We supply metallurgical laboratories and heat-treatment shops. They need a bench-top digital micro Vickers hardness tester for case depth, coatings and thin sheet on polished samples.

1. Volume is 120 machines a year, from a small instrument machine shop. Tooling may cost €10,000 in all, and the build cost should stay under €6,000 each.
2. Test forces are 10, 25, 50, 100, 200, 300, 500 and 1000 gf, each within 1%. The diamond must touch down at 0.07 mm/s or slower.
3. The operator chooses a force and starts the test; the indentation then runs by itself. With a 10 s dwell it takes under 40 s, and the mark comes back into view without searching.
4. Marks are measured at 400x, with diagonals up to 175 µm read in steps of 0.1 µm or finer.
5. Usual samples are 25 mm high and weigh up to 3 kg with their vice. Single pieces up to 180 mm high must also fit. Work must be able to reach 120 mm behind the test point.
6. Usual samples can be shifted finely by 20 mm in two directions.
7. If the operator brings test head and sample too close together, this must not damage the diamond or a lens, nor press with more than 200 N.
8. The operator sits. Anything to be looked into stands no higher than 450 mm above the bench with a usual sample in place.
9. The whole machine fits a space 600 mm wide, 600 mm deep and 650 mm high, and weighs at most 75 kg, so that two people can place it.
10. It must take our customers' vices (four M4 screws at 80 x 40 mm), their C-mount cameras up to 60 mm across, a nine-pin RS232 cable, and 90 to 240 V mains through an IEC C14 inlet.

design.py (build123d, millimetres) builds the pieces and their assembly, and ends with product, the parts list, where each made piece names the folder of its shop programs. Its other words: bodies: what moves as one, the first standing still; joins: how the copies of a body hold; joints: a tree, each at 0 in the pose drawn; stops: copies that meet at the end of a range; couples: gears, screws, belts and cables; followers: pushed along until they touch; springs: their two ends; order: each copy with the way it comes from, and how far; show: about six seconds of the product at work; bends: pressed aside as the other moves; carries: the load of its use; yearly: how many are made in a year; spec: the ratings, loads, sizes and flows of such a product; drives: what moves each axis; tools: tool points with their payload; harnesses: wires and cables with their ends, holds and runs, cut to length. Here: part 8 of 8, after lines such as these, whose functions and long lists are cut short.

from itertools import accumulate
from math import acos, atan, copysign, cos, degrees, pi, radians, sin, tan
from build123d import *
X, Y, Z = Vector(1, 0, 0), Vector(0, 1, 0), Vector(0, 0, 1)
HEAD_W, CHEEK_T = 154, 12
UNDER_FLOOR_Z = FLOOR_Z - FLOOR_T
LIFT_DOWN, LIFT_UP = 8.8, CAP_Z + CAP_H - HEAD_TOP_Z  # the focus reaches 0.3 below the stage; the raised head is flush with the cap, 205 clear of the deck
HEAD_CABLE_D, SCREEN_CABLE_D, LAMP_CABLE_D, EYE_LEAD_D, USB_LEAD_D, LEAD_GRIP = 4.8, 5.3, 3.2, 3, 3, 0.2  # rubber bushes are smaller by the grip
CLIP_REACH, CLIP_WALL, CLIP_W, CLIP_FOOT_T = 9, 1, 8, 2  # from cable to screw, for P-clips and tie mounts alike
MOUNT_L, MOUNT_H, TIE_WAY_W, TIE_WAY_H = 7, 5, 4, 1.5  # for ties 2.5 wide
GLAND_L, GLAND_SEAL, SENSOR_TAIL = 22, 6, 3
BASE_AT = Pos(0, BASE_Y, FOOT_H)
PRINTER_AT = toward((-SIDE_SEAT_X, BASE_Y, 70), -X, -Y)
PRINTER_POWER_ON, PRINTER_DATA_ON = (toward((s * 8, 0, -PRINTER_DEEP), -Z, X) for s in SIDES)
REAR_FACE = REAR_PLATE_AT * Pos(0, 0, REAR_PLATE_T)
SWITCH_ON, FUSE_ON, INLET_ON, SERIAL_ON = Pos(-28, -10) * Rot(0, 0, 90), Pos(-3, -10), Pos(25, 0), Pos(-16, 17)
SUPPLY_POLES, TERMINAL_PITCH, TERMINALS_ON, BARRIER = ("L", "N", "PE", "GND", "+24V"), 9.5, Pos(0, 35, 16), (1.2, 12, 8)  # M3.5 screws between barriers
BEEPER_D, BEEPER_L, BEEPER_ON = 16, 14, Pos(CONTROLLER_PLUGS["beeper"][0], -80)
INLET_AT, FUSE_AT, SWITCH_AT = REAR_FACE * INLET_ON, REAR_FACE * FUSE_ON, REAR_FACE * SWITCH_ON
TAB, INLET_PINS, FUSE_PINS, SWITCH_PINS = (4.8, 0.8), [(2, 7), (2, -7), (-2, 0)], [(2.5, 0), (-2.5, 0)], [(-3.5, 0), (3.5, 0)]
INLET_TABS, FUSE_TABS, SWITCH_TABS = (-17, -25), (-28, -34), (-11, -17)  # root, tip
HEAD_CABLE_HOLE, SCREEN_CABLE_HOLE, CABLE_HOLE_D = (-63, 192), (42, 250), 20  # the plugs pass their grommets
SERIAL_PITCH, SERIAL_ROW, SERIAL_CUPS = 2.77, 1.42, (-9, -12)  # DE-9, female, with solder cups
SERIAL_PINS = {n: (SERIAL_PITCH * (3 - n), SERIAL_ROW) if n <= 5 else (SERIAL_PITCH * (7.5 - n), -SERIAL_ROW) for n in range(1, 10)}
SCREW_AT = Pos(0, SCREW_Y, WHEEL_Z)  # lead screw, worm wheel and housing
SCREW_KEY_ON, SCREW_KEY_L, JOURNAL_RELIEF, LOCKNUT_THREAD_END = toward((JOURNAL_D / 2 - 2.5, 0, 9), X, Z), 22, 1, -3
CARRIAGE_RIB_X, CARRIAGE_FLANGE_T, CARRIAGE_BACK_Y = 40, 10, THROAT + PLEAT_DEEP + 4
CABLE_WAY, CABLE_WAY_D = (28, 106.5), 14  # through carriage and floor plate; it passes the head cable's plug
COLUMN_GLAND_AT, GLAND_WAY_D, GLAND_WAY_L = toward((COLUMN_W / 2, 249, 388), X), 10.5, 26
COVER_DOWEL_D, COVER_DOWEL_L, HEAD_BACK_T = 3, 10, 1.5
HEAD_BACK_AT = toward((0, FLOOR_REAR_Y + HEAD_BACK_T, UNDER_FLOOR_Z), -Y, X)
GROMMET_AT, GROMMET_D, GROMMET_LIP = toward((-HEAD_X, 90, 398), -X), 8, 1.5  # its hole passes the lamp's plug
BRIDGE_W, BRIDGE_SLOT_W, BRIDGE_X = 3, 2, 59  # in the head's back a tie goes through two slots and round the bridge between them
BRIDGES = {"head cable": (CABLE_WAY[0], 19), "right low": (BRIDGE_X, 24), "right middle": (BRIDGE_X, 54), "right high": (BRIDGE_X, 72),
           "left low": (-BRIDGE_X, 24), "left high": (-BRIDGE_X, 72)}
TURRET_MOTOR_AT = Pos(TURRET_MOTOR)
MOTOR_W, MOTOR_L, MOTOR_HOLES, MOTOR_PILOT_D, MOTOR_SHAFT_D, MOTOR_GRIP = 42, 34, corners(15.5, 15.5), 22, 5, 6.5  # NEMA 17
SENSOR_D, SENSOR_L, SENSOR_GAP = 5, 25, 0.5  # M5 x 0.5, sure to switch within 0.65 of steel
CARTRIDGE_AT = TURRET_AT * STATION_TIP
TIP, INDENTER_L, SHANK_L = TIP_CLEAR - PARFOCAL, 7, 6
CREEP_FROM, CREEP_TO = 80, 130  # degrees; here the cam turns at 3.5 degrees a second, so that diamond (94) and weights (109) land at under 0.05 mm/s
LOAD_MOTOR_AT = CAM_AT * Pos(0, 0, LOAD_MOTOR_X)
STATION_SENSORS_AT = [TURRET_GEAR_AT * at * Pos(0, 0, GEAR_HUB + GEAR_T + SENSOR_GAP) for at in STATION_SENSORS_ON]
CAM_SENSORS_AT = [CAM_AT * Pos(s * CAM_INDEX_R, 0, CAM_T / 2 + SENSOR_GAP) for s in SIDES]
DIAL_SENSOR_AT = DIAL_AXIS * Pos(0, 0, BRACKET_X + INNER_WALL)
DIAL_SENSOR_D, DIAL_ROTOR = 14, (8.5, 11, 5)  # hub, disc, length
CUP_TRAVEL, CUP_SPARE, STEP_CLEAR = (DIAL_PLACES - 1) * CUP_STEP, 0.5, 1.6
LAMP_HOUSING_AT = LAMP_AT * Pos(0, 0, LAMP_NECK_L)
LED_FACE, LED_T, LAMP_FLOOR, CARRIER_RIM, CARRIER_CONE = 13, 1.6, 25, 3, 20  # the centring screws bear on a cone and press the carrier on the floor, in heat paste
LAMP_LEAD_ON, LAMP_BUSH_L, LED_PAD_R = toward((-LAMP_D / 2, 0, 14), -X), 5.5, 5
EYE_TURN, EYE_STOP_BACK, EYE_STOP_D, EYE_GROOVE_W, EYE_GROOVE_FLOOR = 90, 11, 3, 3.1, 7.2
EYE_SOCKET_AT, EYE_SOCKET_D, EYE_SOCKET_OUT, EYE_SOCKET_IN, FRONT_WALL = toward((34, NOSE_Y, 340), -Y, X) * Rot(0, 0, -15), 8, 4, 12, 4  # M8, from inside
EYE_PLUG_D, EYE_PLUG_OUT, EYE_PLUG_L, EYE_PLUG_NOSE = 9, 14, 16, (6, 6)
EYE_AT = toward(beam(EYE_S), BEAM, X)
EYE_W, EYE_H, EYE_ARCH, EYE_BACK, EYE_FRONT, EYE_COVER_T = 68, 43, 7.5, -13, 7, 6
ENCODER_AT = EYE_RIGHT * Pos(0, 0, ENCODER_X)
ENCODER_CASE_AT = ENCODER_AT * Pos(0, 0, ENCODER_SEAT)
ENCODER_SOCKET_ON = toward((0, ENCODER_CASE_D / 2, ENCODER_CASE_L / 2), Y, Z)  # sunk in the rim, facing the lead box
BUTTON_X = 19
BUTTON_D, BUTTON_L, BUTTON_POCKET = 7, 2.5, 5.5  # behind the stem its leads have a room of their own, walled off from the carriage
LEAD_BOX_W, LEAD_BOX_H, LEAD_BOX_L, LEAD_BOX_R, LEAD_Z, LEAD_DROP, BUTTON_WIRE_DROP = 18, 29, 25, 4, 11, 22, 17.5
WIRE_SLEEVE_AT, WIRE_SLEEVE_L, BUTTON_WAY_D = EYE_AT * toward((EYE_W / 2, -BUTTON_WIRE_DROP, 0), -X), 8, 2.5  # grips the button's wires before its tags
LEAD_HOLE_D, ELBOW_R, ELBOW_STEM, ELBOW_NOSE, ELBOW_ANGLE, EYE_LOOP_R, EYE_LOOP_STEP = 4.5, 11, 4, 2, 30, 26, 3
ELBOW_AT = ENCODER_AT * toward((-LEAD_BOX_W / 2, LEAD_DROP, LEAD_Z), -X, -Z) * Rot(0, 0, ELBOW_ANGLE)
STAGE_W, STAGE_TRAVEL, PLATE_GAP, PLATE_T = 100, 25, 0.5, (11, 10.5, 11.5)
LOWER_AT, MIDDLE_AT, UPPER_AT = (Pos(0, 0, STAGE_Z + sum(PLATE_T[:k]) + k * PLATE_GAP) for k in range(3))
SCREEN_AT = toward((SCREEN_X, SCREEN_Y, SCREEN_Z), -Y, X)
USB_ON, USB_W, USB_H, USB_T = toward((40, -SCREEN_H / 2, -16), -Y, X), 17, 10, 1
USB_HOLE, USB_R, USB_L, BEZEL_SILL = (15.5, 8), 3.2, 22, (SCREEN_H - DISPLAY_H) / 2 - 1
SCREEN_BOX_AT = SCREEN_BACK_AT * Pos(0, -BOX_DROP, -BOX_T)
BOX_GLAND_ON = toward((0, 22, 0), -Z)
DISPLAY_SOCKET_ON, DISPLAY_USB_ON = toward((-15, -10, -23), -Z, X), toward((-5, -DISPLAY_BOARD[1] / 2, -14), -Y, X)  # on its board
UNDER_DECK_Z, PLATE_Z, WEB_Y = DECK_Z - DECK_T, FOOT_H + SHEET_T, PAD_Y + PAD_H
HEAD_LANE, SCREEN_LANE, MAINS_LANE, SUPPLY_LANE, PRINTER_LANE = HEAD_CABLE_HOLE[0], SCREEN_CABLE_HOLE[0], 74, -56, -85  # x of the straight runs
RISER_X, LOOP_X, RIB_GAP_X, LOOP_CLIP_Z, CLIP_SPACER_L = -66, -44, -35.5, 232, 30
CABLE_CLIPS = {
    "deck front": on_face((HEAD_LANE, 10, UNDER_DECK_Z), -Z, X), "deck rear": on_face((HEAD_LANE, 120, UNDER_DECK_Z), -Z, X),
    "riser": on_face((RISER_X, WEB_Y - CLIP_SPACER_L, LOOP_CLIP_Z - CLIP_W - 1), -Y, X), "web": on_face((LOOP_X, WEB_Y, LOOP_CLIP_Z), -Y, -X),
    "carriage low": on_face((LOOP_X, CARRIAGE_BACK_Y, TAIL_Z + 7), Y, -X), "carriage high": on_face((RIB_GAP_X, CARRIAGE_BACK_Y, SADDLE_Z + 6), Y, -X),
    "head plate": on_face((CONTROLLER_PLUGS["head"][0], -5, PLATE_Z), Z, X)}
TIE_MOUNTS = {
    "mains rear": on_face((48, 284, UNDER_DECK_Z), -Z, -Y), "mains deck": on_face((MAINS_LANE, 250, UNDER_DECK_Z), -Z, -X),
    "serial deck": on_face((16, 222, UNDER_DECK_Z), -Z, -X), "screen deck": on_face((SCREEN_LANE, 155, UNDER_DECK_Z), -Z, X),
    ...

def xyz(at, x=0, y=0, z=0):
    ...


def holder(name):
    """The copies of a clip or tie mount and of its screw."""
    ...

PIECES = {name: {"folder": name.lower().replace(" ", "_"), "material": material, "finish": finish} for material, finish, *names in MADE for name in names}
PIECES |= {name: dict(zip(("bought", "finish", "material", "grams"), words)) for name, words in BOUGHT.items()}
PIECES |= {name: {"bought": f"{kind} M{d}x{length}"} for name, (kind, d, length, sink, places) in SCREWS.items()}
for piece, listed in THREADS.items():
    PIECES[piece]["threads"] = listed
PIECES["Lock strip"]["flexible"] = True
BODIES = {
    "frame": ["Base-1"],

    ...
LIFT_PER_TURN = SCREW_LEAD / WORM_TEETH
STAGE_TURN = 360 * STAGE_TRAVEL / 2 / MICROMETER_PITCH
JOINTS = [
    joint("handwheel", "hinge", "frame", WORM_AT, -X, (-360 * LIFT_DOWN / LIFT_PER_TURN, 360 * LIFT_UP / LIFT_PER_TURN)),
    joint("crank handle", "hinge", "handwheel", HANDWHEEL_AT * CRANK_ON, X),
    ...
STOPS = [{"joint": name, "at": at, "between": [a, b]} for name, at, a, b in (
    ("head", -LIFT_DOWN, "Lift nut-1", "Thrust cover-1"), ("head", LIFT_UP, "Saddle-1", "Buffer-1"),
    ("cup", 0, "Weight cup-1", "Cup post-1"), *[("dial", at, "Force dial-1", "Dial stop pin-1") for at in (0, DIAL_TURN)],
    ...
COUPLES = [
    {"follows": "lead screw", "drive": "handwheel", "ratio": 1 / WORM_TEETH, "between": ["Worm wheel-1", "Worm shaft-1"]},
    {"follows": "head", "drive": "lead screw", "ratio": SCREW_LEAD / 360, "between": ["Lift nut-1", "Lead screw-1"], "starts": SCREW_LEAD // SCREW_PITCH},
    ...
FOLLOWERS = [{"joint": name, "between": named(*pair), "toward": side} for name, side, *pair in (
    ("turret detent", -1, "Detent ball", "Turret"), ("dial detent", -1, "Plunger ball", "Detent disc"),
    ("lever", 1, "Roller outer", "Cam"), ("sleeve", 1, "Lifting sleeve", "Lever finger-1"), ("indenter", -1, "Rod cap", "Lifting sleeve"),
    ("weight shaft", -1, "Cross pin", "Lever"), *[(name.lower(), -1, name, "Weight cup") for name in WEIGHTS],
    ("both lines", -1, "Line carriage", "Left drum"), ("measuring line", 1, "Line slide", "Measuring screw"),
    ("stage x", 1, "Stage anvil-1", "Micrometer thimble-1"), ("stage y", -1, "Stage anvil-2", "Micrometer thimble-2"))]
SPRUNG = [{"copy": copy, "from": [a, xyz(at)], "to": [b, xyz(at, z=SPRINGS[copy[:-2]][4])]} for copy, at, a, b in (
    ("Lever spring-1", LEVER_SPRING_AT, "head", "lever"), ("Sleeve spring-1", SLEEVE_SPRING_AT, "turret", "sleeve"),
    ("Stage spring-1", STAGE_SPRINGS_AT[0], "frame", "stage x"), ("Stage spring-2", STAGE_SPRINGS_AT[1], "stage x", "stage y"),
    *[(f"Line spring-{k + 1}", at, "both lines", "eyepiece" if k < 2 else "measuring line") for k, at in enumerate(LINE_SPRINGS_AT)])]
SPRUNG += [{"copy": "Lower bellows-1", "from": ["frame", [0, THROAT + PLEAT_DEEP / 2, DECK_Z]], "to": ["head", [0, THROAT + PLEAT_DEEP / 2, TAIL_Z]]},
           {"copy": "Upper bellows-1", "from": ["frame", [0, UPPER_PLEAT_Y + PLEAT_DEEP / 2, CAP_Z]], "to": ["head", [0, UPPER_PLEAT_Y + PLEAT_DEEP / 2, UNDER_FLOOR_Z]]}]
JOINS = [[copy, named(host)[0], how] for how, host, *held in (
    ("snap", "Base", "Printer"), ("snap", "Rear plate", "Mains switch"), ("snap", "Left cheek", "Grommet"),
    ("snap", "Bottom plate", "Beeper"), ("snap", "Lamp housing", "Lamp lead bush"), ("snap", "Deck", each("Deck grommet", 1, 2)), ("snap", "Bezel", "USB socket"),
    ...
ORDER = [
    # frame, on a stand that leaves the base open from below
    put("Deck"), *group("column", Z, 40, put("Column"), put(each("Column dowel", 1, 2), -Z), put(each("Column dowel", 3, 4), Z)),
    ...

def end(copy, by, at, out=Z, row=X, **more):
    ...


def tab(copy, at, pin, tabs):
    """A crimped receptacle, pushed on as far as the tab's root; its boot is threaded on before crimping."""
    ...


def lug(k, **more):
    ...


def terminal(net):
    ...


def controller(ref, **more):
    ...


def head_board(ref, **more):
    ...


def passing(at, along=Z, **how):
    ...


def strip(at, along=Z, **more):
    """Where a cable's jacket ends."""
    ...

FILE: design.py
def in_clip(name):
    return CABLE_CLIPS[name] * Pos(0, 0, HEAD_CABLE_D / 2 + CLIP_WALL)


def on_mount(name, d):
    return TIE_MOUNTS[name] * Pos(0, 0, MOUNT_H + d / 2) if name in TIE_MOUNTS else HEAD_BACK_AT * Pos(*BRIDGES[name], HEAD_BACK_T + d / 2)


def clipped(*names):
    return {name: passing(in_clip(name), Y, by=holder(name)[0]) for name in names}


def tied(d, *names, **more):
    """Ties round a bundle d across, on tie mounts or on the bridges of the head's back."""
    return {name: passing(on_mount(name, d), Y, tie=holder(name)[0] if name in TIE_MOUNTS else "Head back-1", **more) for name in names}


def run(*via, **how):
    return {"via": [list(stop) if isinstance(stop, tuple) else stop for stop in via], **how}


def wires(first, second, size, poles):
    """Pin to pin; each pole is (net, colour, amps)."""
    return [[net, f"{first}.{k}", f"{second}.{k}", f"{size} {colour}", amps] for k, (net, colour, amps) in enumerate(poles, 1)]


def cable(kind, d, first, second, poles):
    return {"kind": kind, "d": d, "from": first, "to": second, "cores": [[net, str(k), str(k), colour, amps] for k, (net, colour, amps) in enumerate(poles, 1)]}


def harness(name, after, ends, holds, runs, loose=(), jacketed=()):
    return {"name": name, "after": after, "ends": ends, "holds": holds, "runs": runs, "wires": list(loose), "cables": list(jacketed)}


def mains(net, first, second, colour):
    return wires(first, second, "0.75 mm2", [(net, colour, 0 if net == "PE" else MAINS_AMPS)])[0]


def link(name, after, net, colour, first, *via, to):
    """One mains or earth wire."""
    return harness(name, after, {"A": first, "B": to}, {}, [run("A", *via, "B", dressed=True)], [mains(net, "A", "B", colour)])


def lead(name, after, unit, plug, size, poles, *via, holds=(), **how):
    """The twisted flying leads of a bought unit, cut to length and crimped into a plug."""
    return harness(name, after, {"unit": unit, "plug": plug}, dict(holds), [run("unit", *via, "plug", cover="twisted", **how)], wires("unit", "plug", size, poles))

def sensor(k):
    return end(f"Proximity sensor-{k}", "lead", (STATION_SENSORS_AT + CAM_SENSORS_AT)[k - 1] * Pos(0, 0, SENSOR_L + SENSOR_TAIL), pitch=0.9)


def sensor_poles(net):
    return [("+24V", "brown", 0.01), ("GND", "blue", 0.01), (f"{net}_IN", "black", SIGNAL)]


def coils(motor, amps):
    return [(f"{motor}_{pole}", colour, amps) for pole, colour in (("B2", "blue"), ("B1", "red"), ("A1", "black"), ("A2", "green"))]


def marked(ref):
    return head_board(ref, keyed=f"marker sleeve {ref}")


def led_pad(side):
    return end("LED-1", "solder", LAMP_HOUSING_AT * Pos(0, side * LED_PAD_R, LED_FACE), -X - Z * 0.5, Y)


def round_loop(quarter):
    """The eyepiece's lead, so many quarter turns after its elbow."""
    return xyz(ELBOW_AT * Pos(ELBOW_R, EYE_LOOP_R, ELBOW_R + quarter * EYE_LOOP_STEP) * Rot(0, 0, 90 * quarter), y=-EYE_LOOP_R)


MAINS_AMPS, SIGNAL, EARTH, SERVICE_LOOP, JACKET_PAST = 1, 0.005, "green-yellow", 245, 12
INLET_L, INLET_N, INLET_PE = (tab("Mains inlet-1", INLET_AT, pin, INLET_TABS) for pin in INLET_PINS)
FUSE_IN, FUSE_OUT = (tab("Fuse holder-1", FUSE_AT, pin, FUSE_TABS) for pin in FUSE_PINS)
SWITCH_IN, SWITCH_OUT = (tab("Mains switch-1", SWITCH_AT, pin, SWITCH_TABS) for pin in SWITCH_PINS)
HEAD_POLES = [("+24V", "red", 1.5), ("GND", "black", 1.5), ("LINK_A", "green", 0.03), ("LINK_B", "white", 0.03)]  # each pair lies across the quad
SCREEN_POLES = [("+24V", "red", 0.4), ("GND", "black", 0.4), ("SCREEN_TXD", "green", SIGNAL), ("SCREEN_RXD", "white", SIGNAL)]
USB_POLES = [("VBUS", "red", 0.5), ("D-", "white", SIGNAL), ("D+", "green", SIGNAL), ("GND", "black", 0.5)]
LAMP_POLES = [("+5V", "red", 0.7), ("LAMP_K", "black", 0.7)]
EYE_POLES = [("+5V_EYE", "brown", 0.04), ("GND", "white", 0.04), ("COUNT_A", "blue", SIGNAL), ("COUNT_B", "black", SIGNAL), ("ENTER", "grey", SIGNAL), ("GND", "pink", SIGNAL)]
BOX_GLAND_AT, LAMP_BUSH_AT, IN_SEAL = SCREEN_BOX_AT * BOX_GLAND_ON, LAMP_HOUSING_AT * LAMP_LEAD_ON, Pos(0, 0, GLAND_L - GLAND_SEAL / 2)
PANEL_BUILT, EARTHED, HEAD_BUILT, HEAD_ON, SCREEN_HUNG, PLATE_BUILT = "Serial screw-1", "Earth screw-1", "Sensor nut-3", "Floor screw-1", "Arm box screw-1", "Board screw-1"

HARNESSES = [
    # mains and earth
    link("Fuse feed", PANEL_BUILT, "L_INLET", "brown", INLET_L, 62, (-27, 280, 65), (-14, 266, 57), (0, 275, 48), to=FUSE_IN),
    link("Switch feed", PANEL_BUILT, "L_FUSED", "brown", FUSE_OUT, 61, (6, 275, 48), (17, 266, 46), (28, 278, 45), to=SWITCH_IN),
    link("Inlet earth", PANEL_BUILT, "PE", EARTH, INLET_PE, 80, (-21, 280, 62), (-20, 279, 80), (-23, 283, 108), to=lug(2, after=EARTHED)),
    link("Rear plate earth", PANEL_BUILT, "PE", EARTH, lug(8), 95, (-8, 310, 51), (-8, 300, 62), (-7, 284, 108), to=lug(3, after=EARTHED)),
    link("Base earth", "Base earth screw-1", "PE", EARTH, lug(1), 101, (-48, 222, 112), (-75, 220, 107), (-105, 216, 108), to=lug(6)),
    # each loom that crosses to the bottom plate has a loop that lets the plate down by 120, with all still connected
    harness("Mains loom", PANEL_BUILT,
            {"switch": SWITCH_OUT, "inlet": INLET_N, "deck 4": lug(4, after=EARTHED), "deck 5": lug(5, after=EARTHED), "stud": lug(7, after="Earth nut-1"),
             **{net: terminal(net) for net in SUPPLY_POLES[:3]}},
            {"pair": passing(Pos(33, 284, 78)), **tied(6, "mains rear", "mains deck"), **tied(6, "mains plate", "terminals", after=PLATE_BUILT)},
            [run("switch", 38, (29, 288, 55), "pair", dressed=True), run("inlet", 81, (-22, 282, 52), (-6, 283, 60), (22, 283, 62), "pair", dressed=True),
             run("pair", 45, (33, 284, 104), "mains rear", dressed=True),
             run("deck 4", 48, (14, 284, 117), "mains rear", dressed=True), run("deck 5", 31, (29, 281, 117), "mains rear", dressed=True),
             run("mains rear", 52, (68, 277, 114), "mains deck", SERVICE_LOOP, (MAINS_LANE, 185, 112), (MAINS_LANE, 147, 68), (MAINS_LANE, 185, 25), "mains plate",
                 47, (68, 262, 22), "terminals", cover="sleeve"),
             run("terminals", 40, (24, 263, 29), "L", dressed=True), run("terminals", 50, (15, 266, 29), "N", dressed=True),
             run("terminals", 61, (5, 268, 29), "PE", dressed=True), run("terminals", 39, "stud", dressed=True)],
            [mains("L", "switch", "L", "brown"), mains("N", "inlet", "N", "blue"), mains("PE", "deck 5", "PE", EARTH), mains("PE", "deck 4", "stud", EARTH)]),
    # low voltage in the base
    harness("24 V", PLATE_BUILT, {"plus": terminal("+24V"), "minus": terminal("GND"), "plug": controller("J1")},
            {"pair": passing(Pos(-38, 261, 27), -X), **tied(3.5, "supply rear", "supply front")},
            [run("plus", 25, (-23, 259, 30), "pair", dressed=True), run("minus", 35, (-15, 261, 30), "pair", dressed=True),
             run("pair", 40, (-52, 255, 23), "supply rear", 74, "supply front", 57, (-54, 142, 36), (-51, 131, 52), "plug", cover="twisted", dressed=True)],
            [["VIN", "plus.1", "plug.1", "AWG20 red", 2.2], ["GND", "minus.1", "plug.2", "AWG20 black", 2.2]]),
    lead("Beeper", PLATE_BUILT, end("Beeper-1", "lead", BASE_AT * BEEPER_ON * Pos(0, 0, BEEPER_L), pitch=2.5), controller("J7"),
         "AWG22", [("+5V", "red", 0.03), ("BEEPER", "black", 0.03)], 70, (-8, 18, 52)),
    # the printer is plugged outside its window, then snapped in
    harness("Printer", holder("printer deck")[1],
            {"power": end("Printer-1", "JST XH 2", PRINTER_AT * PRINTER_POWER_ON), "data": end("Printer-1", "JST PH 3", PRINTER_AT * PRINTER_DATA_ON), "plug": controller("J2")},
            {**tied(4, "printer deck"), **tied(4, "printer plate", after=PLATE_BUILT)},
            [run("power", 100, (-80, 78, 72), (-76, 78, 102), "printer deck", cover="twisted"), run("data", 110, (-86, 96, 76), (-84, 88, 108), "printer deck", cover="twisted"),
             run("printer deck", SERVICE_LOOP, (PRINTER_LANE, -25, 112), (PRINTER_LANE, -62, 68), (PRINTER_LANE, -25, 24), "printer plate", cover="grey sleeve"),
             run("printer plate", 70, (-83, 48, 35), (-72, 50, 50), "plug")],
            [["+5V", "plug.1", "power.1", "AWG22 red", 1.5], ["GND", "plug.2", "power.2", "AWG22 black", 1.5], ["PRINT_TX", "plug.3", "data.1", "AWG26 green", SIGNAL],
             ["PRINT_BUSY", "plug.4", "data.2", "AWG26 white", SIGNAL], ["GND", "plug.5", "data.3", "AWG26 black", SIGNAL]]),
    harness("Serial", PANEL_BUILT,
            {"socket": end("Serial socket-1", "solder", REAR_FACE * SERIAL_ON * Pos(0, SERIAL_ROW, SERIAL_CUPS[1]), -Z,
                           pins={str(n): xyz(REAR_FACE * SERIAL_ON, *SERIAL_PINS[n], SERIAL_CUPS[1]) for n in (2, 3, 5)}), "plug": controller("J3")},
            {**tied(2.6, "serial deck"), **tied(2.6, "serial plate", after=PLATE_BUILT)},
            [run("socket", 105, (16, 280, 82), (16, 250, 102), "serial deck", SERVICE_LOOP + 10, (5, 140, 108), (-22, 122, 70), (-10, 142, 28), "serial plate", cover="grey sleeve"),
             run("serial plate", 110, (62, 142, 36), (66, 126, 64), "plug", cover="twisted")],
            [["HOST_TXD", "plug.1", "socket.2", "AWG26 green", SIGNAL], ["HOST_RXD", "plug.2", "socket.3", "AWG26 white", SIGNAL], ["GND", "plug.3", "socket.5", "AWG26 black", SIGNAL]]),
    # screen: the cable's braid is grounded at the controller, on a pin of its own
    harness("Screen cable", "Gland-2",
            {"display": end("Display-1", "JST XH 4", SCREEN_AT * DISPLAY_SOCKET_ON, fitted_in_place=True), "box": strip(BOX_GLAND_AT * Pos(0, 0, -10), -Z, body="screen swivel"),
             "base": strip(on_mount("screen plate", SCREEN_CABLE_D) * Pos(0, -JACKET_PAST), -Y), "plug": controller("J4", fitted_in_place=True)},
            {"box gland": passing(BOX_GLAND_AT * IN_SEAL, by="Gland-2"), "column gland": passing(COLUMN_GLAND_AT * IN_SEAL, by="Gland-1", after=SCREEN_HUNG),
             **tied(SCREEN_CABLE_D, "column high", "column low", "screen deck", after=SCREEN_HUNG), **tied(SCREEN_CABLE_D, "screen plate", after=PLATE_BUILT)},
            [run("display", 85, (224, 164, 444), (248, 161, 450), (244, 156, 472), "box"),
             run("box", 29, "box gland", 280, (232, 270, 455), (190, 275, 395), "column gland", 115, (55, 247, 380), "column high", 145, "column low",
                 200, (*SCREEN_CABLE_HOLE, UNDER_DECK_Z), (SCREEN_LANE, 216, 88), "screen deck", 280, (50, 60, 112), (66, 12, 68), (82, 50, 25), "screen plate", JACKET_PAST, "base"),
             run("base", 75, (80, 122, 35), (62, 123, 52), "plug")],
            [*wires("box", "display", "0.25 mm2", SCREEN_POLES), *wires("base", "plug", "0.25 mm2", SCREEN_POLES + [("GND", "grey", 0)])],
            [cable("4x0.25 screened robot cable", SCREEN_CABLE_D, "base", "box", SCREEN_POLES)]),
    harness("USB", "USB socket-1",
            {"socket": end("USB socket-1", "lead", SCREEN_AT * USB_ON * Pos(0, 0, -USB_L), -Z), "display": end("Display-1", "JST PH 4", SCREEN_AT * DISPLAY_USB_ON)}, {},
            [run("socket", 70, "display")], jacketed=[cable("4x0.08 screened USB cable", USB_LEAD_D, "socket", "display", USB_POLES)]),
    # head
    harness("Head cable", holder("deck front")[1],
            {"plug": controller("J5"), "base": strip(in_clip("head plate") * Pos(0, -JACKET_PAST), -Y),
             "top": strip(on_mount("head cable", HEAD_CABLE_D) * Pos(0, JACKET_PAST / 2), Y, body="head"), "head": head_board("J1", after=HEAD_ON)},
            {**clipped(*CABLE_CLIPS), **tied(HEAD_CABLE_D, "head cable", after=HEAD_ON)},
            [run("plug", 65, (50, 28, 48), (50, 18, 30), "base"),
             run("base", JACKET_PAST, "head plate", 285, (40, -65, 26), (-6, -100, 68), (-54, -60, 110), "deck front", 110, "deck rear",
                 200, (HEAD_LANE, 170, 99), (*HEAD_CABLE_HOLE, UNDER_DECK_Z), "riser", 82, (-55, 207, 254), "web", 186, (LOOP_X, 190, 150), "carriage low", 53, "carriage high",
                 148, (-32, 146, 300), (10, 114, 300), (*CABLE_WAY, UNDER_FLOOR_Z - CARRIAGE_FLANGE_T), "head cable", JACKET_PAST / 2, "top"),
             run("top", 35, (36, 108, 376), "head")],
            [*wires("base", "plug", "0.25 mm2", HEAD_POLES), *wires("top", "head", "0.25 mm2", HEAD_POLES)],
            [cable("4x0.25 twisted-quad chain cable", HEAD_CABLE_D, "base", "top", HEAD_POLES)]),
    lead("Turret motor", HEAD_BUILT, end("Turret motor-1", "lead", TURRET_MOTOR_AT * Pos(0, MOTOR_W / 2, MOTOR_L - 4), Y, pitch=1), marked("J9"),
         "AWG26", coils("TURRET", 0.4), 70, (-37, 75, 386), (-24, 78, 418)),
    lead("Load motor", HEAD_BUILT, end("Load motor-1", "lead", LOAD_MOTOR_AT * Rot(0, 0, 45) * Pos(0, 12, -40), Y, Z, pitch=1), marked("J10"),
         "AWG26", coils("LOAD", 0.25), 70, (-52, 74, 394), (-41, 76, 420)),
    lead("Dial sensor", HEAD_BUILT, end("Dial sensor-1", "lead", DIAL_SENSOR_AT * Pos(DIAL_SENSOR_D / 2, 0, DIAL_ROTOR[2] / 2), X, Y, pitch=1), head_board("J6"),
         "AWG26", [("+5V", "red", 0.015), ("GND", "black", 0.015), ("DIAL_IN", "white", SIGNAL)], 47, (24, 73, 403), (20, 80, 411), dressed=True),
    lead("Left station", HEAD_BUILT, sensor(1), marked("J2"), "AWG26 PTFE", sensor_poles("LEFT"),
         39, (-25, 0, 356), (-33, 17, 353), "left front", 67, (-60, 23, 353), (-62, 45, 353), "left rear", 41, (-BRIDGE_X, 104, 351), "left low", 48, "left high",
         46, (-60, 100, 424), (-55, 83, 426), holds=tied(2, "left front", "left rear", "left low", "left high"), dressed=True),
    harness("Sensor loom", HEAD_BUILT,
            {"socket": end("Eyepiece socket-1", "lead", EYE_SOCKET_AT * Pos(0, 0, -EYE_SOCKET_IN), -Z, pitch=1), "J7": head_board("J7"),
             "station": sensor(2), "home": sensor(3), "loaded": sensor(4), **{ref: marked(ref) for ref in ("J3", "J4", "J5")}},
            {**tied(3, "floor front"), **tied(3.5, "floor middle", "floor rear", "right low"), **tied(4.5, "right middle", "right high")},
            [run("socket", 130, (40, -86, 346), (52, -72, 385), (52, -52, 385), (42, -36, 356), "floor front", cover="sleeve"),
             run("floor front", 37, (40, 3, 353), "floor middle", 24, "floor rear", 79, (BRIDGE_X, 102, 351), "right low", 30, "right middle", 18, "right high", dressed=True),
             run("station", 34, (27, -1, 356), (42, 7, 354), "floor middle", cover="twisted", dressed=True),
             run("home", 40, (50, 103, 374), "right middle", cover="twisted", dressed=True), run("loaded", 54, (52, 88, 373), (57, 105, 378), "right middle", cover="twisted", dressed=True),
             run("right high", 52, (59, 100, 428), (52, 83, 427), "J3", dressed=True), run("right high", 78, (58, 106, 430), (48, 84, 437), (33, 80, 431), "J7", dressed=True),
             run("right high", 47, (60, 100, 418), (50, 84, 412), "J4", dressed=True), run("right high", 73, (61, 98, 420), (56, 79, 412), (37, 79, 410), "J5", dressed=True)],
            [*wires("socket", "J7", "AWG26", EYE_POLES), *[wire for unit, ref, net in (("station", "J3", "RIGHT"), ("home", "J4", "HOME"), ("loaded", "J5", "LOADED"))
                                                           for wire in wires(unit, ref, "AWG26 PTFE", sensor_poles(net))]]),
    # the lamp's cable sags along the left cheek
    harness("Lamp cable", "LED-1",
            {"anode": led_pad(1), "cathode": led_pad(-1), "lamp": strip(LAMP_BUSH_AT * Pos(0, 0, -5), -Z, body="head"),
             "cheek": strip(GROMMET_AT * Pos(0, 0, -CHEEK_T - 2 * GROMMET_LIP), -Z, body="head"), "plug": head_board("J8", after="Grommet-1")},
            {"bush": passing(LAMP_BUSH_AT * Pos(0, 0, -1), by="Lamp lead bush-1"), "grommet": passing(GROMMET_AT * Pos(0, 0, -CHEEK_T / 2), by="Grommet-1")},
            [run("anode", 14, "lamp"), run("cathode", 14, "lamp"),
             run("lamp", 4, "bush", 200, (-112, 20, 318), (-104, 70, 340), (-100, 88, 385), "grommet", 9, "cheek"), run("cheek", 45, (-52, 84, 404), "plug")],
            [*[[net, f"lamp.{k}", f"{pad}.1", f"0.14 mm2 silicone {colour}", amps] for k, (pad, (net, colour, amps)) in enumerate(zip(("anode", "cathode"), LAMP_POLES), 1)],
             *wires("cheek", "plug", "0.14 mm2 silicone", LAMP_POLES)],
            [cable("2x0.14 silicone cable", LAMP_CABLE_D, "lamp", "cheek", LAMP_POLES)]),
    # the eyepiece's lead makes one open turn behind the encoder; two of its cores go on to the entry button, and slide in a bush as the lines move
    harness("Eyepiece lead", "Entry button-1",
            {"plug": end("Eyepiece socket-1", "M8 6", EYE_SOCKET_AT * Pos(EYE_PLUG_L, 0, EYE_PLUG_OUT), X, Y, drawn="Eyepiece plug-1", after="Eyepiece plug-1"),
             "box": strip(ELBOW_AT * Pos(0, 0, -ELBOW_STEM), -Z, body="both lines"), "encoder": end("Encoder-1", "JST SH 4", ENCODER_CASE_AT * ENCODER_SOCKET_ON, fitted_in_place=True),
             "button": end("Entry button-1", "solder", EYE_AT * Pos(BUTTON_X - 1, BUTTON_L - EYE_H / 2), X + Y * 0.5, Z, pitch=1.5)},
            {"stem": passing(ELBOW_AT * Pos(0, 0, -1), by="Encoder lead bush-1"), "elbow": passing(ELBOW_AT * Pos(ELBOW_R + 1, 0, ELBOW_R), X, by="Encoder lead bush-1"),
             "sleeve": passing(WIRE_SLEEVE_AT * Pos(0, 0, WIRE_SLEEVE_L / 2), by="Button wire sleeve-1")},
            [run("box", ELBOW_STEM - 1, "stem", 19.2, "elbow", 165, *map(round_loop, (1, 2, 3)), "plug"), run("box", 11, "encoder"),
             run("box", 25, xyz(ENCODER_AT, 0, BUTTON_WIRE_DROP, 6), "sleeve"), run("sleeve", 11, "button", dressed=True)],
            [*wires("box", "encoder", "AWG28 flex", EYE_POLES[:4]),
             *[[net, f"box.{k + 4}", f"button.{k}", f"AWG28 flex {colour}", amps] for k, (net, colour, amps) in enumerate(EYE_POLES[4:], 1)]],
            [cable("6x0.08 flex cable", EYE_LEAD_D, "plug", "box", EYE_POLES)]),
]

product = {
    "name": "Digital micro Vickers hardness tester",
    "yearly": 120,
    "pieces": PIECES,
    "bodies": BODIES,
    "joins": JOINS,
    "joints": JOINTS,
    "stops": STOPS,
    "couples": COUPLES,
    "followers": FOLLOWERS,
    "springs": SPRUNG,
    "bends": [["Lock strip-1", "Lock screw-1"]],
    "drives": [{"joint": "turret", "by": ["Turret motor-1", "Turret motor shaft-1"], "rated": 0.69, "peak": 1, "speed": 90, "brake": False},
               {"joint": "cam", "by": ["Load motor-1", "Load motor shaft-1"], "rated": 0.2, "peak": 0.3, "speed": 60, "brake": False}],
    "tools": [{"on": "Stage top-1", "at": xyz(UPPER_AT, z=PLATE_T[2]), "payload_kg": 3}, {"on": "Indenter-1", "at": xyz(CARTRIDGE_AT, z=TIP), "payload_kg": 0}],
    # Mains, 90 to 240 V, 1 A: inlet, fuse T2A and switch in the live core, supply; earth from the inlet to its own screw in the deck,
    # and from four more screws there to supply, base, bottom plate and rear plate.
    # 24 V, 2.2 A, from the supply: red and black to the controller, which makes 5 V, 2 A for printer and logic.
    # From the controller: printer (5 V 1.5 A and data), beeper (5 V 30 mA), serial socket (RS232), touch screen (24 V 0.25 A, 0.4 A with a full load on its USB socket, and data), head (24 V 1.5 A and data).
    # From the touch screen's board: USB socket (5 V 0.5 A and data).
    # From the head board: turret motor (stepper driver, 2 x 0.4 A), load motor (stepper driver, 2 x 0.25 A), lamp (5 V, current sink, 0.7 A),
    # two station sensors, cam home and cam load sensors (24 V inputs), dial sensor (5 V, analogue), eyepiece socket (5 V behind a 0.2 A fuse: encoder A and B, entry button).
    "harnesses": HARNESSES,
    "order": ORDER,
    "show": [{"move": {"handwheel": 360 * 50 / LIFT_PER_TURN, "dial": 90}, "seconds": 1},
             {"move": {"handwheel": 0}, "seconds": 0.9},
             {"move": {"x micrometer": 0.6 * STAGE_TURN, "y micrometer": -0.6 * STAGE_TURN}, "seconds": 0.6},
             {"move": {"turret": 90}, "seconds": 1}, {"move": {"cam": CREEP_FROM}, "seconds": 0.2}, {"move": {"cam": CREEP_TO}, "seconds": 0.6},
             {"move": {"cam": 180}, "seconds": 0.2}, {"move": {"cam": 0}, "seconds": 0.5},
             {"move": {"turret": 0}, "seconds": 1},
             {"move": {"left drum": 360, "right drum": 1080}, "seconds": 0.5},
             {"move": {"eyepiece": -EYE_TURN}, "seconds": 0.6}],
    "carries": [{"on": ["Stage top-1"], "newtons": 40}],
    "spec": {
        "size": [510, 525, 560],
        "grams": 65000,
        "volts": 230, "watts": 50,  # the supply's rating
        "mates": [["Column-1", "rail bed 15"], ["Saddle-1", "square block 15 table"], ["Floor plate-1", "NEMA 17 mount"],
                  ["Lead screw-1", "shaft seat 7001"], ["Column cap-1", "housing seat 6001"], ["Handwheel shaft-1", "keyed shaft 10"],
                  ["Lead screw-1", "keyed shaft 12", xyz(SCREW_AT, z=LOCKNUT_THREAD_END), [0, 0, -1]], ["Worm wheel-1", "keyed hub 12"],
                  ["Turret-1", "RMS objective thread"], ["Camera tube-1", "C-mount"], ["Eyepiece tube-1", "eyepiece bore 23.2"], ["Mains inlet-1", "IEC C14"]],
        "work": [{"drive": "handwheel", "by": "hand", "out": "head", "travel": LIFT_DOWN + LIFT_UP, "newtons": 140},
                 {"drive": "dial", "by": "finger", "out": "cup", "travel": CUP_TRAVEL, "newtons": 15},
                 *[{"drive": f"{axis} micrometer", "by": "finger", "out": f"stage {axis}", "travel": STAGE_TRAVEL, "newtons": 10} for axis in "xy"]],
        "loads": [{"on": "Indenter-1", "newtons": 9.81, "way": [0, 0, 1], "at": xyz(CARTRIDGE_AT, z=TIP)}]},
}
